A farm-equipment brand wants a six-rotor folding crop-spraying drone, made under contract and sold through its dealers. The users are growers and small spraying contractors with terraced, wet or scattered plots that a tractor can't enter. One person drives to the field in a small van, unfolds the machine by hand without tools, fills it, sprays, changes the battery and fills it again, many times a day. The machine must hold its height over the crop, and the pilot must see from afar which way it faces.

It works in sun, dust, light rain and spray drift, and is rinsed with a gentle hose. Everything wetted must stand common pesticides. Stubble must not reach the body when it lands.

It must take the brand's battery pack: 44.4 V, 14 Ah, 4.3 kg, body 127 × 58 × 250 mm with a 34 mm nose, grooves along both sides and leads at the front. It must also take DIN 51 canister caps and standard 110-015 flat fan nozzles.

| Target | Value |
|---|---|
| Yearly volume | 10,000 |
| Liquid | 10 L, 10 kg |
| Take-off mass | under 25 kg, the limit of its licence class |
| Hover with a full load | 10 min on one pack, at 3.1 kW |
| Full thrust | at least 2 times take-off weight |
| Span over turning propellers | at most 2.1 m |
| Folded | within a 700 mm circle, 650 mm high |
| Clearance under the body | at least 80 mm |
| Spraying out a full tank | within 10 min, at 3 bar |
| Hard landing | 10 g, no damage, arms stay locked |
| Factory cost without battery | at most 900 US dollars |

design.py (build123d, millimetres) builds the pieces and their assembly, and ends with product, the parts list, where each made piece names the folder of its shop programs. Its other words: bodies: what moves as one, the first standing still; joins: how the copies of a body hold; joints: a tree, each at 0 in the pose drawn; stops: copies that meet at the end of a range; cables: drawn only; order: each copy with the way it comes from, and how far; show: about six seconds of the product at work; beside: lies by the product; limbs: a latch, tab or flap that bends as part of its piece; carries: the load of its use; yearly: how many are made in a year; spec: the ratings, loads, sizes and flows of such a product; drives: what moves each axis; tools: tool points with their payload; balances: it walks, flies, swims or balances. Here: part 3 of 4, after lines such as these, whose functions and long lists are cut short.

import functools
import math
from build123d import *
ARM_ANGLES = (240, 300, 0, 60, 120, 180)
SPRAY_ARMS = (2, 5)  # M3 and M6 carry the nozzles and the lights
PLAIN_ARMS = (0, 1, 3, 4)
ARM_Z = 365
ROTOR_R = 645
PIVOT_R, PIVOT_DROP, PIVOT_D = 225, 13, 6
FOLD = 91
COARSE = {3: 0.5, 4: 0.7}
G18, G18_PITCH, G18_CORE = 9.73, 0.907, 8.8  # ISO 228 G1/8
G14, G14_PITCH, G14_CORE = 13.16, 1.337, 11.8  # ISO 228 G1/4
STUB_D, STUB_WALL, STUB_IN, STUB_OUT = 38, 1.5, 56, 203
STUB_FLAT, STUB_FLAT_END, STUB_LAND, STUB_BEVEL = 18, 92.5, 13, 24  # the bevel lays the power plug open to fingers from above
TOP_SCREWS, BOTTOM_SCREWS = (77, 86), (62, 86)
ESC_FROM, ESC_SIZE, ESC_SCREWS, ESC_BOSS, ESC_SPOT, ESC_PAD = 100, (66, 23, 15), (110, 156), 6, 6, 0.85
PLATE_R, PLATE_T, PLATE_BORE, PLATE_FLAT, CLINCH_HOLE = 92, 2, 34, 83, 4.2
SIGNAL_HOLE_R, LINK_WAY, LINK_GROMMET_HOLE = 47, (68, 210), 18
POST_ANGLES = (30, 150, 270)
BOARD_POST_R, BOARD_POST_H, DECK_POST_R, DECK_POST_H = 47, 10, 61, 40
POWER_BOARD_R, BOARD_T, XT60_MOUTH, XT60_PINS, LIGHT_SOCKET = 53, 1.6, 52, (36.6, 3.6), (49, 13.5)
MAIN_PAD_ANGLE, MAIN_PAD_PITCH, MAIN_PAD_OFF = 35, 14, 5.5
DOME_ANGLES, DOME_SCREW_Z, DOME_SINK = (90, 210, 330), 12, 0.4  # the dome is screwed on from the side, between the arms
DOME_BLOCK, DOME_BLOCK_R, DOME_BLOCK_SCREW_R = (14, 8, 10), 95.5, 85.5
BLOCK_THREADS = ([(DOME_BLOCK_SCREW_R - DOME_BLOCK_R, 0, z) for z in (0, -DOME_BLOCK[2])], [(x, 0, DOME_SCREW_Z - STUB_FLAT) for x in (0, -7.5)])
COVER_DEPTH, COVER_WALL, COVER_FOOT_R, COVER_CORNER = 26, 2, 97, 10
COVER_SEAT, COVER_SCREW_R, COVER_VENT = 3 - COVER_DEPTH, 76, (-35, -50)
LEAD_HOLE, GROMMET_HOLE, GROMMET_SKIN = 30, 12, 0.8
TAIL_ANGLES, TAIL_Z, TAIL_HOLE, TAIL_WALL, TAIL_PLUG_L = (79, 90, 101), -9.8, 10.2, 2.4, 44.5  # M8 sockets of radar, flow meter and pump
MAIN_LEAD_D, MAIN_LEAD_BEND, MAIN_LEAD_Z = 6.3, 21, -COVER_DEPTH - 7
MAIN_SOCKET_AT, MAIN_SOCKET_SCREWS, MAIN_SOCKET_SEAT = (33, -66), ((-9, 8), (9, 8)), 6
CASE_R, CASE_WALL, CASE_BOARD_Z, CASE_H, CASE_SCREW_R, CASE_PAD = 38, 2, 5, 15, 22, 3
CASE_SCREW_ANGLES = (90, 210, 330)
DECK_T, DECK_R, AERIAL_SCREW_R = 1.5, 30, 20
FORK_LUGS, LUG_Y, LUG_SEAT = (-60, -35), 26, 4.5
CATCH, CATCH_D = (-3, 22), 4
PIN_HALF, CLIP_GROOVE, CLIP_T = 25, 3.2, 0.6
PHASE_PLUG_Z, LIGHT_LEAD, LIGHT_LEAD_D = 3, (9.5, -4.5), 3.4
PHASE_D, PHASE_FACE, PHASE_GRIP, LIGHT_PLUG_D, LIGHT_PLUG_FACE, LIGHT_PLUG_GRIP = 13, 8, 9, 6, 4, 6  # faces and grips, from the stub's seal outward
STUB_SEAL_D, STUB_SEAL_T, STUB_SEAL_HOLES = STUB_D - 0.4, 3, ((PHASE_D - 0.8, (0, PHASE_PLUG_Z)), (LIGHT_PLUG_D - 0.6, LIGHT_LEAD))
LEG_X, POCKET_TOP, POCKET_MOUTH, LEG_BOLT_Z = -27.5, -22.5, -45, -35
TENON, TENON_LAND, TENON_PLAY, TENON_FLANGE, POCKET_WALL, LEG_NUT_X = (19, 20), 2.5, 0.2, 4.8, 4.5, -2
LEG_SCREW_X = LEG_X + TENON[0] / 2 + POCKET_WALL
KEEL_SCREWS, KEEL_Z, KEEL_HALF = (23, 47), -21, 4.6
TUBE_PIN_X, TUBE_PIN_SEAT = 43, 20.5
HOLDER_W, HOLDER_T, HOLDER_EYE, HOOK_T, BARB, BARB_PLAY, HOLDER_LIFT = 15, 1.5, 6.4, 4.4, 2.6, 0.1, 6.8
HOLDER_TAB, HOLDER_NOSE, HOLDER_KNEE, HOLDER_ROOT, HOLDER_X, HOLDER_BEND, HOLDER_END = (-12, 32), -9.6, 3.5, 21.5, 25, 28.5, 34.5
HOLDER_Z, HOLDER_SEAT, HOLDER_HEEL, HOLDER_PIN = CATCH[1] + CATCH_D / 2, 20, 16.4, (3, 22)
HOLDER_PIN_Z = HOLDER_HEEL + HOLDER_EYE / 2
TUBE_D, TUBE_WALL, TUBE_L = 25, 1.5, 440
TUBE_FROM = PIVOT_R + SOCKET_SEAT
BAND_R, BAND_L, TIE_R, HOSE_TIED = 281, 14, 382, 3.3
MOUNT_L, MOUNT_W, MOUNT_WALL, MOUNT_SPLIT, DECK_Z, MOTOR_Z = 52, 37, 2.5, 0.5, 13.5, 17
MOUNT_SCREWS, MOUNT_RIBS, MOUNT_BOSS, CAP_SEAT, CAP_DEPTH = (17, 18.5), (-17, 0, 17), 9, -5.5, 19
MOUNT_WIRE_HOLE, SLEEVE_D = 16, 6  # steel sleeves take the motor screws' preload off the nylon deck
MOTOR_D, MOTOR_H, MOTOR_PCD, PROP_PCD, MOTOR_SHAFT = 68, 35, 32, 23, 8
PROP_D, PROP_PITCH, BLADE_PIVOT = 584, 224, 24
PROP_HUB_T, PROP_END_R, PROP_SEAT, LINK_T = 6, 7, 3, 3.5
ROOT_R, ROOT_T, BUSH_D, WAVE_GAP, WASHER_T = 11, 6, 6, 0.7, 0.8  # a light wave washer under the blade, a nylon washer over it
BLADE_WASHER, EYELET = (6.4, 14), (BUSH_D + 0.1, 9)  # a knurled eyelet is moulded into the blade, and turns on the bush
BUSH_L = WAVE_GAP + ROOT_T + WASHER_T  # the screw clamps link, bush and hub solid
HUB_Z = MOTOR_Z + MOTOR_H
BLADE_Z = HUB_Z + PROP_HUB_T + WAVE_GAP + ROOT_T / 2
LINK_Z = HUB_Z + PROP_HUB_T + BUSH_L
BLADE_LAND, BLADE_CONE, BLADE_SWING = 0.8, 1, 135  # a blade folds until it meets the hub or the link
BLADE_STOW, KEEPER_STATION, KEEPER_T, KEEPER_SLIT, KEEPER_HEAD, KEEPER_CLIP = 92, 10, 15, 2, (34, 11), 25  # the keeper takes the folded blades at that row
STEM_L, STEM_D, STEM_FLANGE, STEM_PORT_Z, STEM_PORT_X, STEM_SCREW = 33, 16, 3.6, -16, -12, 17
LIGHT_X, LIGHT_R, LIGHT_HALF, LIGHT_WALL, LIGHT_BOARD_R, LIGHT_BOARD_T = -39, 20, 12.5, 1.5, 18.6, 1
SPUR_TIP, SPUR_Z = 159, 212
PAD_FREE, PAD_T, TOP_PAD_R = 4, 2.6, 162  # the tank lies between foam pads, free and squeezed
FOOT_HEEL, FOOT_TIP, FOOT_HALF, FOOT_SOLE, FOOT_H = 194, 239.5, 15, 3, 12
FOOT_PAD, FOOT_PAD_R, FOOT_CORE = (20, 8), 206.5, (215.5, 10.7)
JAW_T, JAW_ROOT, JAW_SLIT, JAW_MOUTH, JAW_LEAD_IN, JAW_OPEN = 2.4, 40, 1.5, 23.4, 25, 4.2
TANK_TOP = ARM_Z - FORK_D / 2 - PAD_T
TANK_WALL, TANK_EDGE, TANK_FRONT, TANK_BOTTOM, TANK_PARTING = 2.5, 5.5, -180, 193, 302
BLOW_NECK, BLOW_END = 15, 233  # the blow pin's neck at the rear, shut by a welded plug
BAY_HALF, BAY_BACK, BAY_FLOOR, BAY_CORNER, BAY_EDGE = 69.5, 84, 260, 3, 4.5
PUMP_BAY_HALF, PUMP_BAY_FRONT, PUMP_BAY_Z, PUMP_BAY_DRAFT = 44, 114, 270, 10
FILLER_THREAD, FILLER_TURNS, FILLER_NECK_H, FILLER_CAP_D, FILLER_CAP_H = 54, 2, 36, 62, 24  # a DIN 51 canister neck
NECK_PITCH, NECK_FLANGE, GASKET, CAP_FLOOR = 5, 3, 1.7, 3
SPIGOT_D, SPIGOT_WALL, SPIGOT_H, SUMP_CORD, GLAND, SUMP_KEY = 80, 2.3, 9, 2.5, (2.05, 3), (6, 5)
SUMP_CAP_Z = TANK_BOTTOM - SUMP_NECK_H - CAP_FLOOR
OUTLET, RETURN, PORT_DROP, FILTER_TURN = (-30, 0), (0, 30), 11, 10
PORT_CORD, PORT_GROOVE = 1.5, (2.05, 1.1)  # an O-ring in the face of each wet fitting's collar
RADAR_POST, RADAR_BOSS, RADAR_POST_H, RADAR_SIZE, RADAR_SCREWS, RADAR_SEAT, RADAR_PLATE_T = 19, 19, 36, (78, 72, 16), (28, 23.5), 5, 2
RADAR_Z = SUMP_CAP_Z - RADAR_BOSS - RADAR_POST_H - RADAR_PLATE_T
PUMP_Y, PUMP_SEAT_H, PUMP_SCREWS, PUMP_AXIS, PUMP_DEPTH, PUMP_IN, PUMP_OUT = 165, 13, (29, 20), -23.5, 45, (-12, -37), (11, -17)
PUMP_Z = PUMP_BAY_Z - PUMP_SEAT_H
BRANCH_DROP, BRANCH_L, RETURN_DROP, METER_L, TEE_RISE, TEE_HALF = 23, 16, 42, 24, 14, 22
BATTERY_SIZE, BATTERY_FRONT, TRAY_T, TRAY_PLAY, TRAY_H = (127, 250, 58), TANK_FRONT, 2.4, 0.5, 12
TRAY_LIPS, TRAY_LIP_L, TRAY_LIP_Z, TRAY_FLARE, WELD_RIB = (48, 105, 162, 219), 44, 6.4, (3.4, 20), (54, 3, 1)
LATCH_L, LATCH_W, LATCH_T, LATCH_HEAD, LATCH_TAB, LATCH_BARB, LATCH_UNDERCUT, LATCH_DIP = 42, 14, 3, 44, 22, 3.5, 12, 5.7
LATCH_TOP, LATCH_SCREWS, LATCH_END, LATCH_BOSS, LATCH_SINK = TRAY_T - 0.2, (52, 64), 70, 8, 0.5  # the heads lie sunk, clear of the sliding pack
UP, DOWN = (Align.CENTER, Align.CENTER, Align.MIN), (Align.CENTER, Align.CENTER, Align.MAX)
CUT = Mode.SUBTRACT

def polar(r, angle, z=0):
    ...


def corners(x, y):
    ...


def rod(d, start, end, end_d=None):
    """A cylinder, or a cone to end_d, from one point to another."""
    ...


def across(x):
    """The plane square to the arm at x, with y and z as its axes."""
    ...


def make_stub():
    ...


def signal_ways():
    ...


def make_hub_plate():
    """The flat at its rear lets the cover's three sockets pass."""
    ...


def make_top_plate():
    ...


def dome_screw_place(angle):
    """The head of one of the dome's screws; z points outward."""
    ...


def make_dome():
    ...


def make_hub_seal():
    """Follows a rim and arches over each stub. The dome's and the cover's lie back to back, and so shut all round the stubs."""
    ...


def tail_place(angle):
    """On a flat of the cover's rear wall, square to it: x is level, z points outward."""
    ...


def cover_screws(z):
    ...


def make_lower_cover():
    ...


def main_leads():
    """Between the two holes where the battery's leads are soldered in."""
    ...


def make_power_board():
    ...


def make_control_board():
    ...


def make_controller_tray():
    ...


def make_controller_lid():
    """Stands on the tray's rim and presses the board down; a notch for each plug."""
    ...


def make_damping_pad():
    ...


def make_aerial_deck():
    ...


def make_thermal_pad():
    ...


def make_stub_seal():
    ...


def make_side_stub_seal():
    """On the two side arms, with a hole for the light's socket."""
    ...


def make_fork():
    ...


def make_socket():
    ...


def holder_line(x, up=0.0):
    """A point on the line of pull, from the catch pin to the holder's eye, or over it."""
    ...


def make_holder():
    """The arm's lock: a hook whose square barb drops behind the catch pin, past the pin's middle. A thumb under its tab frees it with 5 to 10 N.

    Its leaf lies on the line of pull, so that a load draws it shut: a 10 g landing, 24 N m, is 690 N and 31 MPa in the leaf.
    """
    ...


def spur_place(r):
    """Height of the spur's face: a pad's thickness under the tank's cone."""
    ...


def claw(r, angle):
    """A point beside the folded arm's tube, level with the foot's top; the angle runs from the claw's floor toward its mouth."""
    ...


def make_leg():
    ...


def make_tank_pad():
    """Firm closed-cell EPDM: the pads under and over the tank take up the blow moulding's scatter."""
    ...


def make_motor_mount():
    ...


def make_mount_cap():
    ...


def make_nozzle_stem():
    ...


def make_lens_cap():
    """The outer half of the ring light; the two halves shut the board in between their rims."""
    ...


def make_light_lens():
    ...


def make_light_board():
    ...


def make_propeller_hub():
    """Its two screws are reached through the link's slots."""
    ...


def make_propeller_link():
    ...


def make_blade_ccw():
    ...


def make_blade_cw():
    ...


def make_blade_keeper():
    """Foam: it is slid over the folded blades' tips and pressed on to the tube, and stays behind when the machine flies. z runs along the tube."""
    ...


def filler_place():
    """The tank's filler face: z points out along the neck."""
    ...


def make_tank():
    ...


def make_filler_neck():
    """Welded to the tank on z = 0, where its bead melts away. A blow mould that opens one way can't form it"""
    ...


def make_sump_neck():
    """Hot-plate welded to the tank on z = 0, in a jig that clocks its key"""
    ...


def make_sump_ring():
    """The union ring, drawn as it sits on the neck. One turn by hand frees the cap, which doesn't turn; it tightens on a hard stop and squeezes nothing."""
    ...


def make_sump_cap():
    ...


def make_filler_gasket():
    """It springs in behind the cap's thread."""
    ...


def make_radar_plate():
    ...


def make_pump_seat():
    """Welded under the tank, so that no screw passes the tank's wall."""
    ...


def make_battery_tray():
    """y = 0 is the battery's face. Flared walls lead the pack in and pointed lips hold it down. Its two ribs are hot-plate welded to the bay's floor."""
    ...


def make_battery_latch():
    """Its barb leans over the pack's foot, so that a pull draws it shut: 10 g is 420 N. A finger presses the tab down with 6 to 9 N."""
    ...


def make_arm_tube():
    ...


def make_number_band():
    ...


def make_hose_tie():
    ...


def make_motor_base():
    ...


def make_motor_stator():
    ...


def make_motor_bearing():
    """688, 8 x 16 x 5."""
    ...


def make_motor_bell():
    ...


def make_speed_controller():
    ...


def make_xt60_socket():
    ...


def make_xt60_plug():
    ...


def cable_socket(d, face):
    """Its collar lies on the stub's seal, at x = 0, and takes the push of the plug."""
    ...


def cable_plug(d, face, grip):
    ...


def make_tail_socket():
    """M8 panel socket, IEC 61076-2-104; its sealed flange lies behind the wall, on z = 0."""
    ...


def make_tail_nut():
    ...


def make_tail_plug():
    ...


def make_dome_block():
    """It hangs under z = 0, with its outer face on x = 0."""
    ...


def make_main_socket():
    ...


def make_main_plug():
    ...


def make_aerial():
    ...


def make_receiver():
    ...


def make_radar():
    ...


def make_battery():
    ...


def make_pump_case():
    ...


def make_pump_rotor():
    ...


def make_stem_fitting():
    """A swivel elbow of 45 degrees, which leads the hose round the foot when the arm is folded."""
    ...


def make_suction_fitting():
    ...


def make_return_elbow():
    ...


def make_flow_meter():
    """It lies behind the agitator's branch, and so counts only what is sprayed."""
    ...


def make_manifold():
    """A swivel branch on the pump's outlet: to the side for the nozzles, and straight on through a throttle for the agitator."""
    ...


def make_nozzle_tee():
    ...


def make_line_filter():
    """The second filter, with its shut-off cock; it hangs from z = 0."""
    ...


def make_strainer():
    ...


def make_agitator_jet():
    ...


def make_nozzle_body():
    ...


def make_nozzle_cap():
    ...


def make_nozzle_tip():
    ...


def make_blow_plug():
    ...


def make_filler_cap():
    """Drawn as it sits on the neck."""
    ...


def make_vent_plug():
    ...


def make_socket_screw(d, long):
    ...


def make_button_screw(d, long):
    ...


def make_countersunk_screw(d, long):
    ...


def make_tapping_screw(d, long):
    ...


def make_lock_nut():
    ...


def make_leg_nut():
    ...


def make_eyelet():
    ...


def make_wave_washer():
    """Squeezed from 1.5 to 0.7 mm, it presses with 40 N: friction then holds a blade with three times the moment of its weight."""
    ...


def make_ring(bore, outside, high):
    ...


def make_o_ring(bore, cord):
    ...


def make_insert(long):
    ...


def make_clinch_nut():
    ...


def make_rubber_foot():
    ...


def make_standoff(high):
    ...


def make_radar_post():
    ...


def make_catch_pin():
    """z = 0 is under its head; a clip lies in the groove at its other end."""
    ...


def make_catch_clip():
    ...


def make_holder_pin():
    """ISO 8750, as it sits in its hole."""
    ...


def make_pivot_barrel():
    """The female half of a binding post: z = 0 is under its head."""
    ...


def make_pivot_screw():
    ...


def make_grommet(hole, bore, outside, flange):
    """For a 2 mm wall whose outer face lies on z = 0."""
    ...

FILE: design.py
def make_lead_grommet():
    """A blind grommet, drawn with its skin pierced by the battery's two leads. It is threaded on them before they are soldered, and follows their socket through the cover's hole."""
    with BuildPart() as grommet:
        add(make_grommet(LEAD_HOLE, 24, 37, 2.2))
        add(rod(25, (0, 0, 2.2 - GROMMET_SKIN), (0, 0, 2.2)))
        for way in (1, -1):
            bend = Rot(180, 0, 0) * main_leads() * Pos(way * MAIN_PAD_PITCH / 2, -MAIN_LEAD_BEND, COVER_DEPTH + MAIN_LEAD_Z + MAIN_LEAD_BEND) * Rot(0, 90, 0)
            add(bend * Solid.make_torus(MAIN_LEAD_BEND, MAIN_LEAD_D / 2) & rod(23.5, (0, 0, 0), (0, 0, 3)), mode=CUT)
    return grommet.part


def make_cover_vent():
    """Lets the barometer feel the air, and keeps the water out."""
    with BuildPart() as vent:
        Cylinder(5, 0.4, align=UP)
    return vent.part


# ---------------------------------------------------------------- places

HUB = Pos(0, 0, ARM_Z)
FLIP = Rot(180, 0, 0)
TO_Y, TO_X = Rot(-90, 0, 0), Rot(0, 90, 0)  # turn a part's z to +y, to +x
ARMS = [HUB * Rot(0, 0, a) for a in ARM_ANGLES]
HINGES = [arm * Pos(PIVOT_R, 0, 0) for arm in ARMS]
ENDS = [arm * Pos(ROTOR_R, 0, 0) for arm in ARMS]
MOTORS = [end * Pos(0, 0, MOTOR_Z) for end in ENDS]
BLADES = [[end * Rot(0, 0, a) * Pos(BLADE_PIVOT, 0, 0) for a in (0, 180)] for end in ENDS]
STEMS = [ENDS[k] * Pos(0, 0, -CAP_DEPTH) for k in SPRAY_ARMS]
AFT_SIDE = (1, -1)  # the side of each spray arm that its hose runs on
STEM_PORTS = [stem * Location(Plane((STEM_PORT_X, 0, STEM_PORT_Z), x_dir=(0, aft, 0), z_dir=(-1, 0, 0))) for stem, aft in zip(STEMS, AFT_SIDE)]
NOZZLES = [stem * Pos(0, 0, -STEM_L) * FLIP for stem in STEMS]
LIGHTS = [[ENDS[k] * Pos(LIGHT_X, 0, 0) * Location(Plane((0, 0, 0), (0, way, 0), (way, 0, 0))) for way in (1, -1)] for k in SPRAY_ARMS]
TOP = HUB * Pos(0, 0, STUB_FLAT + PLATE_T)
CASE = TOP * Pos(0, 0, CASE_PAD)
DECK = TOP * Pos(0, 0, DECK_POST_H)
POWER = HUB * Pos(0, 0, BOARD_POST_H - STUB_FLAT)
XT60_Z = BOARD_POST_H - STUB_FLAT + BOARD_T + 4.2
MAIN = HUB * Pos(*MAIN_SOCKET_AT, -COVER_DEPTH)
TAILS = [HUB * Location(tail_place(a)) * Pos(0, 0, -TAIL_WALL) for a in TAIL_ANGLES]
FILLER = Location(filler_place())
FILLER_CAP = FILLER * Pos(0, 0, FILLER_NECK_H + GASKET + CAP_FLOOR) * FLIP
NECK = Pos(0, 0, TANK_BOTTOM) * FLIP
SUMP = Pos(0, 0, SUMP_CAP_Z)
PUMP = Pos(0, PUMP_Y, PUMP_Z)
MANIFOLD = PUMP * Pos(*PUMP_OUT, -PUMP_DEPTH) * FLIP
METER = MANIFOLD * Pos(0, BRANCH_L, BRANCH_DROP) * TO_Y
TEE = METER * Pos(0, 0, METER_L)
SUCTION = PUMP * Pos(*PUMP_IN, -PUMP_DEPTH) * FLIP
ELBOW = SUMP * Pos(*RETURN, -PORT_DROP) * Rot(0, 0, 90) * FLIP
FILTER = SUMP * Pos(*OUTLET, -PORT_DROP) * Rot(0, 0, -FILTER_TURN)
TRAY = Pos(0, BATTERY_FRONT, BAY_FLOOR + WELD_RIB[2])
SEAL_X = STUB_OUT - PIVOT_R
COLLAR_X = SEAL_X + STUB_SEAL_T
PAD_R = SPUR_TIP + 8.5
PAD_TILT = math.degrees(math.atan(spur_place(1) - spur_place(0)))
RING_SEAT = Pos(0, 0, PORT_GROOVE[1] / 2)
SMALL_PORTS, LARGE_PORTS = [*STEM_PORTS, *NOZZLES, ELBOW], [FILTER * FLIP, SUCTION, MANIFOLD, METER, TEE]
KEEPERS = [Pos(x, y, KEEPER_T / 2) for y in (620, 720) for x in (-72, 0, 72)]


def spot(place, x=0, y=0, z=0):
    return [round(v, 3) for v in (place * Pos(x, y, z)).position]


def heading(place, x=0, y=0, z=0):
    return [round(v, 5) for v in ((place * Pos(x, y, z)).position - place.position).normalized()]

if __name__ == "__main__":
    stub, fork, socket, holder, leg, pad = make_stub(), make_fork(), make_socket(), make_holder(), make_leg(), make_tank_pad()
    mount, cap, stem, lens, light_board = make_motor_mount(), make_mount_cap(), make_nozzle_stem(), make_light_lens(), make_light_board()
    prop_hub, link, blade_ccw, blade_cw = make_propeller_hub(), make_propeller_link(), make_blade_ccw(), make_blade_cw()
    base, stator, bearing, bell = make_motor_base(), make_motor_stator(), make_motor_bearing(), make_motor_bell()
    tube, band, tie, esc, thermal_pad, stub_seal = make_arm_tube(), make_number_band(), make_hose_tie(), make_speed_controller(), make_thermal_pad(), make_stub_seal()
    xt60_socket, xt60_plug, fitting, lens_cap, keeper, foot = make_xt60_socket(), make_xt60_plug(), make_stem_fitting(), make_lens_cap(), make_blade_keeper(), make_rubber_foot()
    phase_socket, phase_plug = cable_socket(PHASE_D, PHASE_FACE), cable_plug(PHASE_D, PHASE_FACE, PHASE_GRIP)
    light_socket, light_plug = cable_socket(LIGHT_PLUG_D, LIGHT_PLUG_FACE), cable_plug(LIGHT_PLUG_D, LIGHT_PLUG_FACE, LIGHT_PLUG_GRIP)
    tail_socket, tail_nut, tail_plug, clinch_nut, dome_block = make_tail_socket(), make_tail_nut(), make_tail_plug(), make_clinch_nut(), make_dome_block()
    small_ring, large_ring, sleeve = make_o_ring(10, PORT_CORD), make_o_ring(13, PORT_CORD), make_ring(4.3, SLEEVE_D + 0.04, MOTOR_Z - DECK_Z)
    nozzle_body, nozzle_cap, nozzle_tip, grommet = make_nozzle_body(), make_nozzle_cap(), make_nozzle_tip(), make_grommet(GROMMET_HOLE, 8, 16, 2)
    barrel, pivot_screw, catch_pin, lock_nut, leg_nut, insert = make_pivot_barrel(), make_pivot_screw(), make_catch_pin(), make_lock_nut(), make_leg_nut(), make_insert(6)
    side_stub_seal, hub_seal, holder_pin, catch_clip, short_insert = make_side_stub_seal(), make_hub_seal(), make_holder_pin(), make_catch_clip(), make_insert(4)
    washer, wave_washer, bush, eyelet = make_ring(*BLADE_WASHER, WASHER_T), make_wave_washer(), make_ring(4.1, BUSH_D, BUSH_L), make_eyelet()
    board_post, deck_post, radar_post = make_standoff(BOARD_POST_H), make_standoff(DECK_POST_H), make_radar_post()
    button = {size: make_button_screw(*size) for size in ((3, 6), (3, 8), (3, 10), (3, 12), (4, 8), (4, 10), (4, 12))}
    capped = {size: make_socket_screw(*size) for size in ((3, 8), (3, 12), (3, 14))}
    tapping = {size: make_tapping_screw(*size) for size in ((2.2, 9.5), (2.9, 9.5), (3.5, 13))}
    countersunk = {size: make_countersunk_screw(*size) for size in ((3, 10), (4, 16), (4, 30))}
    assembly = Compound(children=[
        HUB * Pos(0, 0, -STUB_FLAT - PLATE_T) * make_hub_plate(),  # Hub plate-1
        *[HUB * Pos(polar(COVER_SCREW_R, a, -STUB_FLAT)) * clinch_nut for a in POST_ANGLES],  # Cover nut
        HUB * Pos(0, 0, STUB_FLAT) * make_top_plate(),  # Top plate-1
        *[arm * stub for arm in ARMS],  # Stub
        *[arm * turn * Pos(r, 0, STUB_FLAT + PLATE_T) * button[4, 8] for turn, radii in ((FLIP, BOTTOM_SCREWS), (Pos(), TOP_SCREWS)) for arm in ARMS for r in radii],  # Hub screw
        *[arm * Pos(0, 0, -STUB_LAND) * esc for arm in ARMS],  # Speed controller
        *[arm * Pos(0, 0, -STUB_LAND) * thermal_pad for arm in ARMS],  # Thermal pad
        *[arm * Pos(r, 0, -STUB_FLAT) * FLIP * button[3, 10] for arm in ARMS for r in ESC_SCREWS],  # Controller screw
        POWER * make_power_board(),  # Power board-1
        *[HUB * Pos(polar(BOARD_POST_R, a, -STUB_FLAT)) * board_post for a in POST_ANGLES],  # Board post
        *[place * button[3, 6] for place in [POWER * Pos(polar(BOARD_POST_R, a, BOARD_T)) for a in POST_ANGLES] + [HUB * Pos(polar(BOARD_POST_R, a, -STUB_FLAT - PLATE_T)) * FLIP for a in POST_ANGLES]],  # Board screw
        *[arm * Pos(XT60_MOUTH, 0, XT60_Z) * xt60_socket for arm in ARMS],  # Power socket
        *[arm * Pos(XT60_MOUTH, 0, XT60_Z) * xt60_plug for arm in ARMS],  # Power plug
        TOP * make_damping_pad(),  # Damping pad-1
        CASE * make_controller_tray(),  # Flight controller tray-1
        CASE * Pos(0, 0, CASE_BOARD_Z) * make_control_board(),  # Flight controller board-1
        CASE * Pos(0, 0, CASE_BOARD_Z + BOARD_T) * make_controller_lid(),  # Flight controller lid-1
        *[CASE * Pos(polar(CASE_SCREW_R, a, CASE_BOARD_Z + BOARD_T + 3)) * tapping[2.2, 9.5] for a in CASE_SCREW_ANGLES],  # Lid screw
        *[TOP * Pos(polar(DECK_POST_R, a)) * deck_post for a in POST_ANGLES],  # Deck post
        DECK * make_aerial_deck(),  # Aerial deck-1
        *[place * button[3, 6] for place in [TOP * Pos(polar(DECK_POST_R, a, -PLATE_T)) * FLIP for a in POST_ANGLES] + [DECK * Pos(polar(DECK_POST_R, a, DECK_T)) for a in POST_ANGLES]],  # Deck screw
        DECK * Pos(0, 0, DECK_T) * make_aerial(),  # Satellite receiver-1
        *[DECK * Pos(polar(AERIAL_SCREW_R, a)) * FLIP * button[3, 6] for a in POST_ANGLES],  # Aerial screw
        DECK * Rot(0, 0, 30) * make_receiver(),  # Radio receiver-1
        HUB * make_lower_cover(),  # Lower cover-1
        *[HUB * Pos(at) * FLIP * button[3, 8] for at in cover_screws(COVER_SEAT)],  # Cover screw
        HUB * Pos(0, 0, -COVER_DEPTH) * FLIP * make_lead_grommet(),  # Lead grommet-1
        *[place * tail_socket for place in TAILS[:2]],  # Sensor socket
        TAILS[2] * tail_socket,  # Pump socket-1
        *[place * Pos(0, 0, TAIL_WALL) * tail_nut for place in TAILS],  # Tail nut
        *[place * tail_plug for place in TAILS[:2]],  # Sensor plug
        TAILS[2] * tail_plug,  # Pump plug-1
        HUB * Pos(*COVER_VENT, COVER_WALL - COVER_DEPTH) * make_cover_vent(),  # Cover vent-1
        *[TOP * Pos(at) * grommet for at in signal_ways()],  # Grommet
        TOP * Pos(polar(*LINK_WAY)) * make_grommet(LINK_GROMMET_HOLE, 14, 22, 2),  # Link grommet-1
        MAIN * make_main_socket(),  # Main socket-1
        *[MAIN * Pos(at) * FLIP * short_insert for at in MAIN_SOCKET_SCREWS],  # Main socket insert
        *[MAIN * Pos(*at, -MAIN_SOCKET_SEAT) * FLIP * button[3, 10] for at in MAIN_SOCKET_SCREWS],  # Main socket screw
        MAIN * make_main_plug(),  # Main plug-1
        HUB * FLIP * hub_seal,  # Cover seal-1
        HUB * hub_seal,  # Dome seal-1
        HUB * make_dome(),  # Dome-1
        *[HUB * Rot(0, 0, a) * Pos(DOME_BLOCK_R, 0, STUB_FLAT) * dome_block for a in DOME_ANGLES],  # Dome block
        *[TOP * Pos(polar(DOME_BLOCK_SCREW_R, a)) * button[3, 8] for a in DOME_ANGLES],  # Block screw
        *[HUB * Location(dome_screw_place(a)) * countersunk[3, 10] for a in DOME_ANGLES],  # Dome screw
        *[HINGES[k] * Location(across(SEAL_X)) * stub_seal for k in PLAIN_ARMS],  # Stub seal
        *[HINGES[k] * Location(across(SEAL_X)) * side_stub_seal for k in SPRAY_ARMS],  # Side stub seal
        *[hinge * Pos(COLLAR_X, 0, PHASE_PLUG_Z) * phase_socket for hinge in HINGES],  # Phase socket
        *[hinge * Pos(COLLAR_X, 0, PHASE_PLUG_Z) * phase_plug for hinge in HINGES],  # Phase plug
        *[HINGES[k] * Pos(COLLAR_X, *LIGHT_LEAD) * light_socket for k in SPRAY_ARMS],  # Light socket
        *[HINGES[k] * Pos(COLLAR_X, *LIGHT_LEAD) * light_plug for k in SPRAY_ARMS],  # Light plug
        *[hinge * fork for hinge in HINGES],  # Fork
        *[hinge * Pos(x, y, LUG_SEAT) * capped[3, 14] for hinge in HINGES for x in FORK_LUGS for y in (LUG_Y, -LUG_Y)],  # Fork screw
        *[hinge * Pos(x, y, -LUG_SEAT) * FLIP * Rot(0, 0, 90) * lock_nut for hinge in HINGES for x in FORK_LUGS for y in (LUG_Y, -LUG_Y)],  # Fork nut
        *[hinge * Pos(LEG_X, 0, POCKET_TOP) * FLIP * button[4, 10] for hinge in HINGES],  # Lock screw
        *[hinge * Pos(CATCH[0], PIN_HALF, CATCH[1]) * TO_Y * catch_pin for hinge in HINGES],  # Catch pin
        *[hinge * Pos(CATCH[0], -PIN_HALF - 0.12 - CLIP_T, CATCH[1]) * TO_Y * Rot(0, 0, 90) * catch_clip for hinge in HINGES],  # Catch clip
        *[hinge * Pos(0, PIN_HALF, -PIVOT_DROP) * TO_Y * barrel for hinge in HINGES],  # Pivot barrel
        *[hinge * Pos(0, -PIN_HALF, -PIVOT_DROP) * TO_Y * FLIP * pivot_screw for hinge in HINGES],  # Pivot screw
        *[hinge * socket for hinge in HINGES],  # Socket
        *[hinge * Pos(x, -KEEL_HALF, KEEL_Z) * TO_Y * FLIP * capped[3, 14] for hinge in HINGES for x in KEEL_SCREWS],  # Socket screw
        *[hinge * Pos(x, KEEL_HALF, KEEL_Z) * TO_Y * lock_nut for hinge in HINGES for x in KEEL_SCREWS],  # Socket nut
        *[hinge * Pos(TUBE_PIN_X, 0, TUBE_PIN_SEAT) * button[4, 12] for hinge in HINGES],  # Pin screw
        *[hinge * holder for hinge in HINGES],  # Arm holder
        *[hinge * Pos(HOLDER_X, 0, HOLDER_PIN_Z) * TO_Y * holder_pin for hinge in HINGES],  # Holder pin
        *[arm * Pos(TUBE_FROM, 0, 0) * tube for arm in ARMS],  # Arm tube
        *[arm * Pos(BAND_R, 0, 0) * band for arm in ARMS],  # Number band
        *[end * mount for end in ENDS],  # Motor mount
        *[end * Pos(x, y, MOUNT_SPLIT) * FLIP * insert for end in ENDS for x, y in corners(*MOUNT_SCREWS)],  # Mount insert
        *[end * cap for end in ENDS],  # Mount cap
        *[end * Pos(x, y, CAP_SEAT) * FLIP * capped[3, 12] for end in ENDS for x, y in corners(*MOUNT_SCREWS)],  # Mount screw
        *[motor * base for motor in MOTORS],  # Motor base
        *[motor * stator for motor in MOTORS],  # Motor stator
        *[motor * Pos(0, 0, z) * bearing for motor in MOTORS for z in (2, 23)],  # Motor bearing
        *[motor * bell for motor in MOTORS],  # Motor bell
        *[end * Pos(polar(MOTOR_PCD / 2, a, DECK_Z)) * sleeve for end in ENDS for a in (45, 135, 225, 315)],  # Motor sleeve
        *[end * Pos(polar(MOTOR_PCD / 2, a, DECK_Z)) * FLIP * button[4, 8] for end in ENDS for a in (45, 135, 225, 315)],  # Motor screw
        *[end * Pos(0, 0, HUB_Z) * prop_hub for end in ENDS],  # Propeller hub
        *[end * Pos(polar(PROP_PCD / 2, a, HUB_Z + PROP_SEAT)) * capped[3, 8] for end in ENDS for a in (0, 180)],  # Propeller screw
        *[place * Pos(0, 0, BLADE_Z) * blade_ccw for pair in BLADES[0::2] for place in pair],  # Blade anticlockwise
        *[place * Pos(0, 0, BLADE_Z) * blade_cw for pair in BLADES[1::2] for place in pair],  # Blade clockwise
        *[place * Pos(0, 0, BLADE_Z) * eyelet for pair in BLADES for place in pair],  # Blade eyelet
        *[place * Pos(0, 0, LINK_Z - BUSH_L) * bush for pair in BLADES for place in pair],  # Blade bush
        *[place * Pos(0, 0, LINK_Z - BUSH_L) * wave_washer for pair in BLADES for place in pair],  # Wave washer
        *[place * Pos(0, 0, LINK_Z - WASHER_T) * washer for pair in BLADES for place in pair],  # Blade washer
        *[end * Pos(0, 0, LINK_Z) * link for end in ENDS],  # Propeller link
        *[place * Pos(0, 0, LINK_Z + LINK_T) * countersunk[4, 16] for pair in BLADES for place in pair],  # Blade screw
        *[place * keeper for place in KEEPERS],  # Blade keeper
        *[place * stem for place in STEMS],  # Nozzle stem
        *[place * Pos(x, 0, -STEM_FLANGE) * FLIP * tapping[2.9, 9.5] for place in STEMS for x in (STEM_SCREW, -STEM_SCREW)],  # Stem screw
        *[place * fitting for place in STEM_PORTS],  # Stem fitting
        *[place * RING_SEAT * small_ring for place in SMALL_PORTS],  # Small port ring
        *[place * RING_SEAT * large_ring for place in LARGE_PORTS],  # Large port ring
        *[place * nozzle_body for place in NOZZLES],  # Nozzle body
        *[place * nozzle_cap for place in NOZZLES],  # Nozzle cap
        *[place * nozzle_tip for place in NOZZLES],  # Nozzle tip
        LIGHTS[0][1] * lens,  # Red lens-1
        LIGHTS[0][0] * lens_cap,  # Red lens cap-1
        LIGHTS[1][1] * lens,  # Green lens-1
        LIGHTS[1][0] * lens_cap,  # Green lens cap-1
        *[pair[0] * Pos(0, 0, -LIGHT_BOARD_T / 2) * light_board for pair in LIGHTS],  # Light board
        *[ARMS[k] * Pos(TIE_R, 0, 0) * Rot(ARM_ANGLES[k], 0, 0) * tie for k in SPRAY_ARMS],  # Hose tie
        *[Rot(0, 0, a) * leg for a in ARM_ANGLES],  # Leg
        *[hinge * Pos(LEG_X + LEG_NUT_X - 3.2, 0, LEG_BOLT_Z) * TO_X * Rot(0, 0, 90) * leg_nut for hinge in HINGES],  # Leg nut
        *[hinge * Pos(LEG_SCREW_X, 0, LEG_BOLT_Z) * TO_X * countersunk[4, 30] for hinge in HINGES],  # Leg screw
        *[Rot(0, 0, a) * Pos(FOOT_PAD_R, 0, FOOT_PAD[1]) * foot for a in ARM_ANGLES],  # Rubber foot
        *[Rot(0, 0, a) * place * pad for place in (Pos(PAD_R, 0, spur_place(PAD_R)) * Rot(0, -PAD_TILT, 0), Pos(TOP_PAD_R, 0, TANK_TOP)) for a in ARM_ANGLES],  # Tank pad
        make_tank(),  # Tank-1
        Pos(0, BLOW_END, TANK_PARTING) * TO_Y * make_blow_plug(),  # Blow plug-1
        FILLER * make_filler_neck(),  # Filler neck-1
        FILLER * make_filler_cap(),  # Filler cap-1
        FILLER_CAP * Pos(0, 0, CAP_FLOOR) * make_filler_gasket(),  # Filler gasket-1
        FILLER_CAP * make_vent_plug(),  # Vent plug-1
        NECK * make_sump_neck(),  # Sump neck-1
        NECK * make_sump_ring(),  # Sump ring-1
        SUMP * make_sump_cap(),  # Sump cap-1
        SUMP * Pos(0, 0, CAP_FLOOR + GLAND[1] / 2) * make_o_ring(SPIGOT_D, SUMP_CORD),  # Sump gasket-1
        SUMP * Pos(*OUTLET, CAP_FLOOR) * make_strainer(),  # Strainer-1
        SUMP * Pos(*RETURN, CAP_FLOOR) * make_agitator_jet(),  # Agitator jet-1
        FILTER * make_line_filter(),  # Line filter-1
        ELBOW * make_return_elbow(),  # Return elbow-1
        *[SUMP * Pos(*at, -RADAR_BOSS) * FLIP * insert for at in corners(RADAR_POST, RADAR_POST)],  # Radar insert
        *[Pos(*at, RADAR_Z + RADAR_PLATE_T) * radar_post for at in corners(RADAR_POST, RADAR_POST)],  # Radar post
        Pos(0, 0, RADAR_Z) * make_radar_plate(),  # Radar plate-1
        *[Pos(*at, RADAR_Z) * FLIP * button[3, 8] for at in corners(RADAR_POST, RADAR_POST)],  # Radar plate screw
        *[Pos(*at, RADAR_Z - RADAR_SEAT) * FLIP * button[3, 12] for at in corners(*RADAR_SCREWS)],  # Radar screw
        *[Pos(*at, RADAR_Z + RADAR_PLATE_T) * lock_nut for at in corners(*RADAR_SCREWS)],  # Radar nut
        Pos(0, 0, RADAR_Z) * make_radar(),  # Radar-1
        Pos(0, PUMP_Y, PUMP_BAY_Z) * make_pump_seat(),  # Pump seat-1
        PUMP * make_pump_case(),  # Pump case-1
        PUMP * make_pump_rotor(),  # Pump rotor-1
        *[PUMP * Pos(*at, -3) * FLIP * tapping[3.5, 13] for at in corners(*PUMP_SCREWS)],  # Pump screw
        SUCTION * make_suction_fitting(),  # Suction fitting-1
        METER * make_flow_meter(),  # Flow meter-1
        MANIFOLD * make_manifold(),  # Manifold-1
        TEE * make_nozzle_tee(),  # Nozzle tee-1
        TRAY * make_battery_tray(),  # Battery tray-1
        TRAY * make_battery_latch(),  # Battery latch-1
        *[TRAY * Pos(0, y, LATCH_TOP - LATCH_T) * insert for y in LATCH_SCREWS],  # Latch insert
        *[TRAY * Pos(0, y, LATCH_TOP - LATCH_SINK) * countersunk[3, 10] for y in LATCH_SCREWS],  # Latch screw
        TRAY * Pos(0, 0, TRAY_T) * make_battery(),  # Battery-1
    ])


# ---------------------------------------------------------------- product


def copies(name, k=0, each=1):
    """The copies of a piece that belong to arm k."""
    return [f"{name}-{k * each + i + 1}" for i in range(each)]


def blade_name(k, i):
    return f"Blade {('anticlockwise', 'clockwise')[k % 2]}-{k // 2 * 2 + i + 1}"


def seal_name(k):
    return f"Side stub seal-{SPRAY_ARMS.index(k) + 1}" if k in SPRAY_ARMS else f"Stub seal-{PLAIN_ARMS.index(k) + 1}"


def lens_names(i):
    """The outer and the inner half of a ring light."""
    return [f"{('Red', 'Green')[i]} {half}-1" for half in ("lens cap", "lens")]


def made(folder, material, finish, **more):
    return {"folder": folder, "material": material, "finish": finish, **more}


def bought(name, material, finish, grams, *threads, **more):
    return {"bought": name, "material": material, "finish": finish, "grams": grams, **({"threads": list(threads)} if threads else {}), **more}


def standard(name):
    return {"bought": name, "material": "stainless steel A2", "finish": "stainless steel"}


def thread(male, d, pitch, start, end):
    return {"male": male, "d": d, "pitch": pitch, "from": list(start), "to": list(end)}


def tapped(d, places, z0, z1):
    return [thread(False, d, COARSE[d], (x, y, z0), (x, y, z1)) for x, y, *_ in places]


def pipe(d, long):
    return thread(True, d, {G18: G18_PITCH, G14: G14_PITCH}[d], (0, 0, 0), (0, 0, -long))


BLACK, WHITE, RED = "#1c1c1e plastic", "#ececec plastic", "#b3201c anodised"
MOTOR = "brushless outrunner motor 6215, 160 KV, 24N28P, 12S, 45 A peak"
SPRAY_PUMP = "diaphragm pump with brushless motor 48 V 40 W and driver, 3.5 L/min, 5 bar, G1/4"
NOZZLE = "flat fan nozzle 110-015 with drip stop and twist cap, G1/8"
CANISTER_CAP = "canister cap DIN 51 with a PTFE membrane vent that breathes both ways from 5 mbar"
TAIL_PUMP, TAIL_SENSOR = "M8 A, 3 pins, 60 V, 3 A, IP67", "M8 A, 4 pins, 30 V, 3 A, IP67"
TAIL_THREADS = (thread(True, 10, 0.75, (0, 0, 0), (0, 0, 8)), thread(False, 8, 1, (0, 0, 1), (0, 0, 8)))
PIVOT = "binding post 6 x 50 with M4 screw, flat heads, stainless"
PIECES = {
    "Hub plate": made("hub_plate", "aluminium 6061-T6", "black anodised"),
    "Top plate": made("top_plate", "aluminium 6061-T6", "black anodised"),
    "Stub": made("stub", "aluminium 6063-T6", "aluminium"),
    "Power board": made("power_board", "FR4", "black plastic"),
    "Flight controller board": made("control_board", "FR4", "green plastic"),
    "Light board": made("light_board", "FR4", "white plastic"),
    "Flight controller tray": made("controller_tray", "ABS", "grey plastic"),
    "Flight controller lid": made("controller_lid", "ABS", "grey plastic"),
    "Damping pad": made("damping_pad", "foam", "black foam"),
    "Thermal pad": made("thermal_pad", "silicone", "grey rubber"),
    "Aerial deck": made("aerial_deck", "aluminium 5052-H32", "black anodised"),
    "Lower cover": made("lower_cover", "ASA", "#16184a plastic"),
    "Dome": made("dome", "ASA", "#f4f4f0 plastic"),
    "Dome seal": made("hub_seal", "foam", "#d8d8d4 foam"),  # closed-cell EPDM
    "Cover seal": made("hub_seal", "foam", "black foam"),
    "Stub seal": made("stub_seal", "rubber EPDM", "black rubber"),
    "Side stub seal": made("side_stub_seal", "rubber EPDM", "black rubber"),
    "Fork": made("fork", "PA6-GF30", BLACK),
    "Socket": made("socket", "PA6-GF30", BLACK),
    "Arm holder": made("arm_holder", "PA6-GF30", BLACK),
    "Motor mount": made("motor_mount", "PA6-GF30", WHITE),
    "Mount cap": made("mount_cap", "PA6-GF30", WHITE),
    "Propeller hub": made("propeller_hub", "aluminium 6061-T6", RED),
    "Propeller link": made("propeller_link", "aluminium 6061-T6", RED),
    "Blade anticlockwise": made("blade_ccw", "PA6-GF30", "#2c2d30 plastic"),
    "Blade clockwise": made("blade_cw", "PA6-GF30", "#2c2d30 plastic"),
    "Blade keeper": made("blade_keeper", "foam", "black foam"),
    "Nozzle stem": made("nozzle_stem", "PP-GF30", WHITE),
    "Red lens": made("light_lens", "PC", "#ff4a5a plastic"),
    "Green lens": made("light_lens", "PC", "#3cf0b0 plastic"),
    "Red lens cap": made("lens_cap", "PC", "#ff4a5a plastic"),
    "Green lens cap": made("lens_cap", "PC", "#3cf0b0 plastic"),
    "Leg": made("leg", "PA6-GF30", BLACK),
    "Tank pad": made("tank_pad", "foam", "black foam"),
    "Tank": made("tank", "HDPE", "#e9e9e4 plastic"),
    "Filler neck": made("filler_neck", "HDPE", "#e9e9e4 plastic"),
    "Sump neck": made("sump_neck", "HDPE", "#e9e9e4 plastic"),
    "Sump ring": made("sump_ring", "PP-GF30", WHITE),
    "Sump cap": made("sump_cap", "PP-GF30", WHITE),
    "Filler gasket": made("filler_gasket", "rubber FKM", "black rubber"),
    "Radar plate": made("radar_plate", "aluminium 5052-H32", "black anodised"),
    "Pump seat": made("pump_seat", "HDPE", "#e9e9e4 plastic"),
    "Battery tray": made("battery_tray", "HDPE", BLACK),
    "Battery latch": made("battery_latch", "acetal (POM)", BLACK),
    "Arm tube": bought("roll-wrapped carbon tube 25 x 22, cut and drilled, 440 long", "carbon fibre", "#26262a plastic", 75),
    "Number band": bought("heat-shrink marker sleeve 25 x 14", "polyolefin", "white plastic", 1),
    "Hose tie": bought("cable tie 4.8 x 160", "PA6", BLACK, 1, flexible=True),
    "Motor base": bought(MOTOR, "aluminium 7075", "black anodised", 52, *tapped(4, [polar(MOTOR_PCD / 2, a) for a in (45, 135, 225, 315)], 0, 6)),
    "Motor stator": bought(MOTOR, "copper on silicon steel", "copper", 170),
    "Motor bearing": bought(MOTOR, "bearing steel", "steel", 4),
    "Motor bell": bought(MOTOR, "aluminium and steel", "black anodised", 110, *tapped(3, [polar(PROP_PCD / 2, a) for a in (0, 90, 180, 270)], MOTOR_H, MOTOR_H - 5.8)),
    "Speed controller": bought("sensorless speed controller 12S 50 A, potted", "aluminium", "black anodised", 48, *tapped(3, [(x, 0) for x in ESC_SCREWS], 0, 6.5)),
    "Power socket": bought("XT60PW board socket, 60 A", "PA6", "yellow plastic", 4),
    "Power plug": bought("XT60 plug, 60 A", "PA6", "yellow plastic", 4),
    "Phase socket": bought("MT60 three-pole socket, 60 A", "PA6", "yellow plastic", 4),
    "Phase plug": bought("MT60 three-pole plug, 60 A", "PA6", "yellow plastic", 3),
    "Light socket": bought("sealed two-pole micro cable socket 6 mm, 2 A", "PA6", BLACK, 1),
    "Light plug": bought("sealed two-pole micro cable plug 6 mm, 2 A", "PA6", BLACK, 0.6),
    "Pump socket": bought(f"panel socket {TAIL_PUMP}, with leads", "brass", "nickel", 5.6, *TAIL_THREADS),
    "Sensor socket": bought(f"panel socket {TAIL_SENSOR}, with leads", "brass", "nickel", 5.6, *TAIL_THREADS),
    "Tail nut": bought("panel nut M10 x 0.75, 12 across flats", "brass", "nickel", 1, thread(False, 10, 0.75, (0, 0, 0), (0, 0, 2.5))),
    "Pump plug": bought(f"cable plug {TAIL_PUMP}", "PA6", BLACK, 6, thread(True, 8, 1, (0, 0, 1.5), (0, 0, 8))),
    "Sensor plug": bought(f"cable plug {TAIL_SENSOR}", "PA6", BLACK, 6, thread(True, 8, 1, (0, 0, 1.5), (0, 0, 8))),
    "Main socket": bought("AS150U anti-spark panel socket, 150 A, 280 A peak", "PA6", BLACK, 18),
    "Main plug": bought("AS150U anti-spark plug, 150 A, 280 A peak", "PA6", "#9a9a94 plastic", 20),
    "Satellite receiver": bought("GNSS receiver with compass, 5 V", "ABS", BLACK, 38, *tapped(3, [polar(AERIAL_SCREW_R, a) for a in POST_ANGLES], 0, 6)),
    "Radio receiver": bought("2.4 GHz two-way radio link, S.BUS for the sticks and a serial port for routes and telemetry, 5 V 0.6 W", "ABS", BLACK, 9),
    "Radar": bought("24 GHz height radar 5 V 1 W, IP67", "PC", BLACK, 95),
    "Battery": bought("smart lithium polymer pack 12S 44.4 V 14000 mAh 20C, with 300 A fuse, protection board and thermistor", "ABS", "#202024 plastic", 4300),
    "Pump case": bought(SPRAY_PUMP, "PP and aluminium", BLACK, 240, *[thread(False, G14, G14_PITCH, (*at, -PUMP_DEPTH), (*at, 9 - PUMP_DEPTH)) for at in (PUMP_IN, PUMP_OUT)]),
    "Pump rotor": bought(SPRAY_PUMP, "steel", "steel", 70),
    "Flow meter": bought("Hall turbine flow meter 5 V, G1/4", "POM", BLACK, 16, pipe(G14, 7), thread(False, G14, G14_PITCH, (0, 0, METER_L), (0, 0, METER_L - 9))),
    "Manifold": bought("swivel branch tee G1/4, with a 1 mm throttle to a 6 mm tube", "POM", WHITE, 12, pipe(G14, 7), thread(False, G14, G14_PITCH, (0, BRANCH_L, BRANCH_DROP), (0, BRANCH_L - 9, BRANCH_DROP))),
    "Nozzle tee": bought("push-in swivel tee G1/4, two 6 mm tubes", "POM", WHITE, 8, pipe(G14, 7)),
    "Suction fitting": bought("push-in fitting G1/4, 10 mm tube, straight", "POM", WHITE, 7, pipe(G14, 7)),
    "Stem fitting": bought("push-in swivel elbow G1/8, 45 degrees, 6 mm tube", "stainless steel 316", "nickel", 18, pipe(G18, 6)),
    "Return elbow": bought("push-in swivel elbow G1/8, 6 mm tube", "POM", WHITE, 5, pipe(G18, 6)),
    "Line filter": bought("line filter 80 mesh with cock, swivel stud G1/4, 10 mm tube", "PP", WHITE, 24, pipe(G14, -6.5)),
    "Strainer": bought("thimble strainer 50 mesh, G1/4", "stainless steel 316", "stainless steel", 6, pipe(G14, 4)),
    "Agitator jet": bought("agitator jet nozzle G1/8", "PP", WHITE, 3, pipe(G18, 4.5)),
    "Nozzle body": bought(NOZZLE, "POM", WHITE, 4, pipe(G18, 6)),
    "Nozzle cap": bought(NOZZLE, "POM", "#1f9a6c plastic", 5),
    "Nozzle tip": bought(NOZZLE, "POM", "#1f9a6c plastic", 1),
    "Blow plug": bought("spin-weld plug for a 10 mm hole", "HDPE", "#e9e9e4 plastic", 0.6),
    "Filler cap": bought(CANISTER_CAP, "HDPE", "#2b3591 plastic", 21),
    "Vent plug": bought(CANISTER_CAP, "HDPE", "#2b3591 plastic", 0.3),

    **{name: {"bought": f"ORING {bore}x{cord}", "material": "rubber FKM", "finish": "black rubber"} for name, bore, cord in (("Small port ring", 10, PORT_CORD), ("Large port ring", 13, PORT_CORD), ("Sump gasket", SPIGOT_D, SUMP_CORD))},
    "Rubber foot": {"bought": "FOOT 20x8", "finish": "#e6e6e0 rubber"},
    "Lead grommet": bought("rubber grommet, blind, for a 30 mm hole, 30 x 24, 2 mm panel", "rubber", "black rubber", 4.6, flexible=True),
    "Link grommet": bought("rubber grommet for an 18 mm hole, 18 x 14, 2 mm panel", "rubber", "black rubber", 1.5, flexible=True),
    "Cover vent": bought("self-adhesive breather patch 10 mm, watertight membrane on a polyester ring", "PET", WHITE, 0.05),
    "Grommet": bought("rubber grommet for a 12 mm hole, 12 x 8, 2 mm panel", "rubber", "black rubber", 0.95, flexible=True),
    "Board post": bought("hexagon standoff M3 x 10, female-female", "brass", "brass", 1.6, *tapped(3, [(0, 0)], 0, BOARD_POST_H)),
    "Deck post": bought("hexagon standoff M3 x 40, female-female", "aluminium", "aluminium", 2.2, *tapped(3, [(0, 0)], 0, DECK_POST_H)),
    "Dome block": bought("mounting block 14 x 8 x 10 with two M3 threads at right angles", "aluminium", "aluminium", 2.7, *[thread(False, 3, COARSE[3], *ends) for ends in BLOCK_THREADS]),
    "Radar post": bought("round nylon standoff M3 x 36, male-female", "PA6", WHITE, 2, *tapped(3, [(0, 0)], 0, 8), thread(True, 3, 0.5, (0, 0, RADAR_POST_H), (0, 0, RADAR_POST_H + 6))),
    "Pivot barrel": bought(PIVOT, "stainless steel 304", "stainless steel", 11, *tapped(4, [(0, 0)], -2 * PIN_HALF, 13 - 2 * PIN_HALF)),
    "Pivot screw": bought("flat head screw M4 x 10 for a binding post, stainless", "stainless steel 304", "stainless steel", 2.3, thread(True, 4, 0.7, (0, 0, 0), (0, 0, -10))),
    "Catch pin": bought("headed pin 4 x 52 with a groove for a 3.2 E-clip, hardened stainless", "stainless steel 420", "stainless steel", 5.3),
    "Catch clip": standard("DIN6799 3.2"),
    "Motor sleeve": bought("knurled press-in compression limiter for M4, 6 x 3.5, stainless", "stainless steel 304", "stainless steel", 0.4),
    "Holder pin": bought("coiled spring pin ISO 8750 3 x 22, stainless", "stainless spring steel 301", "stainless steel", 0.7),
    "Blade eyelet": bought("knurled mould-in compression limiter 6.1 x 9 x 6, brass", "brass", "brass", 1.7),
    "Blade bush": bought("spacer sleeve 4.1 x 6 x 7.5, stainless", "stainless steel 304", "stainless steel", 0.9),
    "Blade washer": bought("nylon washer 6.4 x 14 x 0.8", "PA6", BLACK, 0.1),
    "Wave washer": bought("wave spring washer 6.4 x 14 x 0.3, one wave, free height 1.5, 50 N/mm", "stainless spring steel 301", "stainless steel", 0.2, flexible=True),
    **{name: {"bought": "INSERT M3x6"} for name in ("Mount insert", "Radar insert", "Latch insert")}, "Main socket insert": {"bought": "INSERT M3x4"}, "Cover nut": {"bought": "CLINCH M3"},
    # Every machine screw that has no lock nut is bought with a nylon locking patch
    **{name: standard(size) for size, names in {
        "ISO7380 M3x6": ("Board screw", "Deck screw", "Aerial screw"), "ISO7380 M3x8": ("Radar plate screw", "Cover screw", "Block screw"), "ISO7380 M3x10": ("Controller screw", "Main socket screw"), "ISO7380 M3x12": ("Radar screw",),
        "ISO7380 M4x8": ("Hub screw", "Motor screw"), "ISO7380 M4x10": ("Lock screw",), "ISO7380 M4x12": ("Pin screw",), "ISO4762 M3x8": ("Propeller screw",), "ISO4762 M3x12": ("Mount screw",),
        "ISO10642 M3x10": ("Dome screw", "Latch screw"), "ISO10642 M4x30": ("Leg screw",), "TAPPING 2.2x9.5": ("Lid screw",), "TAPPING 2.9x9.5": ("Stem screw",),
        "TAPPING 3.5x13": ("Pump screw",), "ISO4032 M4": ("Leg nut",), "ISO10511 M3": ("Radar nut",)}.items() for name in names},
    **{name: {**standard(size), "finish": "blackened steel"} for size, names in {"ISO4762 M3x14": ("Fork screw", "Socket screw"), "ISO10511 M3": ("Fork nut", "Socket nut"),
                                                                             "ISO10642 M4x16": ("Blade screw",)}.items() for name in names},
}

bodies, joints, joins, stops, drives, limbs = {"frame": []}, [], [], [], [], []
for k, (hinge, end) in enumerate(zip(HINGES, ENDS)):
    n = k + 1
    arm, rotor = f"arm {n}", f"rotor {n}"
    bodies[arm] = [c for name, each in (("Socket", 1), ("Socket screw", 2), ("Socket nut", 2), ("Pin screw", 1), ("Arm holder", 1), ("Holder pin", 1), ("Arm tube", 1), ("Number band", 1), ("Motor mount", 1),
                                        ("Mount insert", 4), ("Mount cap", 1), ("Mount screw", 4), ("Motor base", 1), ("Motor stator", 1), ("Motor bearing", 2), ("Motor sleeve", 4), ("Motor screw", 4)) for c in copies(name, k, each)]
    bodies[rotor] = [c for name, each in (("Motor bell", 1), ("Propeller hub", 1), ("Propeller screw", 2), ("Wave washer", 2), ("Blade washer", 2), ("Blade bush", 2), ("Propeller link", 1), ("Blade screw", 2)) for c in copies(name, k, each)]
    limbs.append({"name": f"holder {n}", "of": f"Arm holder-{n}", "box": [[HOLDER_TAB[0] - 1, -8, HOLDER_HEEL], [HOLDER_ROOT, 8, HOLDER_TAB[1] + 1]],
                  "at": spot(hinge, HOLDER_ROOT, 0, holder_line(HOLDER_ROOT)[1]), "axis": heading(hinge, y=1), "range": [0, HOLDER_LIFT]})
    for way, jaw in ((1, f"jaw {n}a"), (-1, f"jaw {n}b")):
        x, y = claw(TUBE_D / 2 + JAW_T / 2, way * (JAW_ROOT + 15))
        limbs.append({"name": jaw, "of": f"Leg-{n}", "box": [[x, min(way * 5, way * 17), 0], [FOOT_TIP + 1, max(way * 5, way * 17), FOOT_H]],
                      "at": spot(Rot(0, 0, ARM_ANGLES[k]), x, y, FOOT_H / 2), "axis": [0, 0, way], "range": [0, JAW_OPEN]})
    joints += [{"name": f"fold {n}", "type": "hinge", "on": "frame", "moves": arm, "at": spot(hinge, z=-PIVOT_DROP), "axis": heading(hinge, y=1), "range": [0, FOLD], "lifted": True,
                "after": {f"holder {n}": HOLDER_LIFT, f"jaw {n}a": JAW_OPEN, f"jaw {n}b": JAW_OPEN}, "holds_by": [f"holder {n}", f"Catch pin-{n}"]},  # a thumb lifts the holder; the tube itself wedges the jaws apart
               {"name": rotor, "type": "hinge", "on": arm, "moves": rotor, "at": spot(end, z=HUB_Z), "axis": [0, 0, 1 - 2 * (k % 2)]}]
    stops += [{"joint": f"fold {n}", "at": 0, "between": [f"Socket-{n}", f"Catch pin-{n}"]}, {"joint": f"fold {n}", "at": FOLD, "between": [f"Arm tube-{n}", f"Leg-{n}"]}]
    drives.append({"joint": rotor, "by": [f"Motor stator-{n}", f"Motor bell-{n}"], "rated": 1.5, "peak": 2.6, "speed": 36000})
    for i, place in enumerate(BLADES[k]):
        name = f"blade {n}{'ab'[i]}"
        bodies[name] = [blade_name(k, i), f"Blade eyelet-{2 * k + i + 1}"]
        joins.append([*bodies[name], "overmould"])
        joints.append({"name": name, "type": "hinge", "on": rotor, "moves": name, "at": spot(place, z=BLADE_Z), "axis": [0, 0, 1], "range": [-BLADE_SWING, BLADE_SWING],
                       "holds_by": [f"Wave washer-{2 * k + i + 1}", blade_name(k, i)]})
    joins += [[f"Fork-{n}", f"Stub-{n}", "clamp"], [f"Socket-{n}", f"Arm tube-{n}", "clamp"], [f"Mount cap-{n}", f"Arm tube-{n}", "clamp"], [f"Motor mount-{n}", f"Arm tube-{n}", "clamp"],
              [f"Catch clip-{n}", f"Catch pin-{n}", "snap"], [f"Holder pin-{n}", f"Socket-{n}", "press"], [f"Holder pin-{n}", f"Arm holder-{n}", "press"],
              [f"Power socket-{n}", "Power board-1", "solder"], [f"Phase socket-{n}", seal_name(k), "press"], [seal_name(k), f"Stub-{n}", "glue"],
              [f"Tank pad-{n}", f"Leg-{n}", "glue"], [f"Tank pad-{n + 6}", f"Fork-{n}", "glue"], [f"Rubber foot-{n}", f"Leg-{n}", "glue"], *[[c, f"Motor mount-{n}", "press"] for c in copies("Motor sleeve", k, 4)],
              [f"Number band-{n}", f"Arm tube-{n}", "crimp"],  # shrunk on with hot air
              [f"Power plug-{n}", f"Power socket-{n}", "press"], [f"Phase plug-{n}", f"Phase socket-{n}", "press"],  # plugged in by hand and held by its sprung contacts
              *[[c, f"Motor mount-{n}", "press"] for c in copies("Mount insert", k, 4)]]  # knurled and melted in
for i, k in enumerate(SPRAY_ARMS):
    lenses = lens_names(i)
    bodies[f"arm {k + 1}"] += lenses + [f"Small port ring-{i + 1}", f"Small port ring-{i + 3}"] + copies("Stem screw", i, 2) + [f"{name}-{i + 1}" for name in ("Nozzle stem", "Stem fitting", "Nozzle body", "Nozzle cap", "Nozzle tip", "Light board", "Hose tie")]
    joins += [[*lenses, "glue"], *[[lens, other, "glue"] for lens in lenses for other in (f"Arm tube-{k + 1}", f"Light board-{i + 1}")], [f"Hose tie-{i + 1}", f"Arm tube-{k + 1}", "tie"],
              [f"Light socket-{i + 1}", seal_name(k), "press"], [f"Light plug-{i + 1}", f"Light socket-{i + 1}", "press"]]
bodies["pump"] = ["Pump rotor-1"]
bodies["filler cap"] = ["Filler cap-1", "Filler gasket-1", "Vent plug-1"]
bodies["battery"], bodies["main plug"] = ["Battery-1"], ["Main plug-1"]
limbs.append({"name": "latch", "of": "Battery latch-1", "box": [[-LATCH_HEAD, -LATCH_TAB - 1, -5], [LATCH_HEAD, LATCH_L, 8]], "at": spot(TRAY, 0, LATCH_L, LATCH_TOP - LATCH_T / 2), "axis": [1, 0, 0], "range": [0, LATCH_DIP]})
joints += [{"name": "pump", "type": "hinge", "on": "frame", "moves": "pump", "at": spot(PUMP, 0, 20, PUMP_AXIS), "axis": [0, 1, 0]},
           {"name": "filler cap", "type": "screw", "on": "frame", "moves": "filler cap", "at": spot(FILLER, z=FILLER_NECK_H), "axis": heading(FILLER, z=1), "pitch": NECK_PITCH, "range": [0, 360 * FILLER_TURNS + 30], "comes_out": True},
           {"name": "main plug", "type": "slide", "on": "frame", "moves": "main plug", "at": spot(MAIN, z=-8.5), "axis": [0, -1, 0], "range": [0, 15], "loose": True},
           {"name": "battery", "type": "slide", "on": "frame", "moves": "battery", "at": spot(TRAY, 0, BATTERY_SIZE[1] / 2, TRAY_LIP_Z), "axis": [0, -1, 0], "range": [0, BATTERY_SIZE[1]], "comes_out": True,
            "after": {"latch": LATCH_DIP}, "holds_by": ["latch", "Battery-1"]}]
stops.append({"joint": "battery", "at": 0, "between": ["Battery-1", "Battery tray-1"]})
drives.append({"joint": "pump", "by": ["Pump case-1", "Pump rotor-1"], "rated": 0.1, "peak": 0.2, "speed": 18000})
joins += [["Damping pad-1", "Top plate-1", "glue"], ["Damping pad-1", "Flight controller tray-1", "glue"], ["Radio receiver-1", "Aerial deck-1", "glue"],
          ["Dome seal-1", "Dome-1", "glue"], ["Cover seal-1", "Lower cover-1", "glue"], ["Cover vent-1", "Lower cover-1", "glue"], *[[c, "Hub plate-1", "press"] for c in copies("Cover nut", 0, 3)],
          ["Lead grommet-1", "Lower cover-1", "snap"], *[[c, "Top plate-1", "snap"] for c in ("Link grommet-1", *copies("Grommet", 0, 6))], ["Filler gasket-1", "Filler cap-1", "snap"],
          *[[c, "Tank-1", "weld"] for c in ("Blow plug-1", "Filler neck-1", "Sump neck-1", "Pump seat-1", "Battery tray-1")],
          *[[c, host, "press"] for name, count, host in (("Radar insert", 4, "Sump cap-1"), ("Main socket insert", 2, "Lower cover-1"), ("Latch insert", 2, "Battery tray-1")) for c in copies(name, 0, count)]]  # knurled and melted in


def put(names, way=None, travel=30, **more):
    return {"put": [names] if isinstance(names, str) else names, **({"from": list(way), "travel": travel} if way else {}), **more}


def group(name, *steps):
    return {"group": name, "steps": list(steps)}


def with_ring(fitting, ring, place):
    """A fitting gets its O-ring, and is screwed into its port."""
    return [group(f"{fitting} with ring", put(fitting), put(ring, heading(place, z=-1), 12)), put(f"@{fitting} with ring", heading(place, z=1), 20)]


# The battery's leads, with the main socket on them, are soldered to the power board beforehand. Every other lead is plugged in at the step that brings its end.
ABOVE, BELOW = (0, 0, 1), (0, 0, -1)
order = [put("Hub plate-1"), put(copies("Cover nut", 0, 3), ABOVE), put(copies("Board post", 0, 3), ABOVE), put(copies("Board screw", 1, 3), BELOW),
         group("power", put("Power board-1"), put(copies("Power socket", 0, 6), ABOVE)), put("@power", ABOVE), put(copies("Board screw", 0, 3), ABOVE)]
for k, arm in enumerate(ARMS):
    n, out = k + 1, heading(arm, x=1)
    sockets = [f"Phase socket-{n}"] + ([f"Light socket-{SPRAY_ARMS.index(k) + 1}"] if k in SPRAY_ARMS else [])
    order += [group(f"controller {n}", put(f"Speed controller-{n}"), put(f"Thermal pad-{n}", BELOW)), group(f"seal {n}", put(seal_name(k)), put(sockets, out)),
              group(f"stub {n}", put(f"Stub-{n}"), put(f"@controller {n}", out, 110), put(copies("Controller screw", k, 2), BELOW), put(f"@seal {n}", out)),
              put(f"@stub {n}", ABOVE, 50), put(copies("Hub screw", k, 2), BELOW), put(f"Power plug-{n}", path=[[round(8 * v, 3) for v in out], [0, 0, 9], [round(-8 * v, 3) for v in out], [0, 0, 30]])]
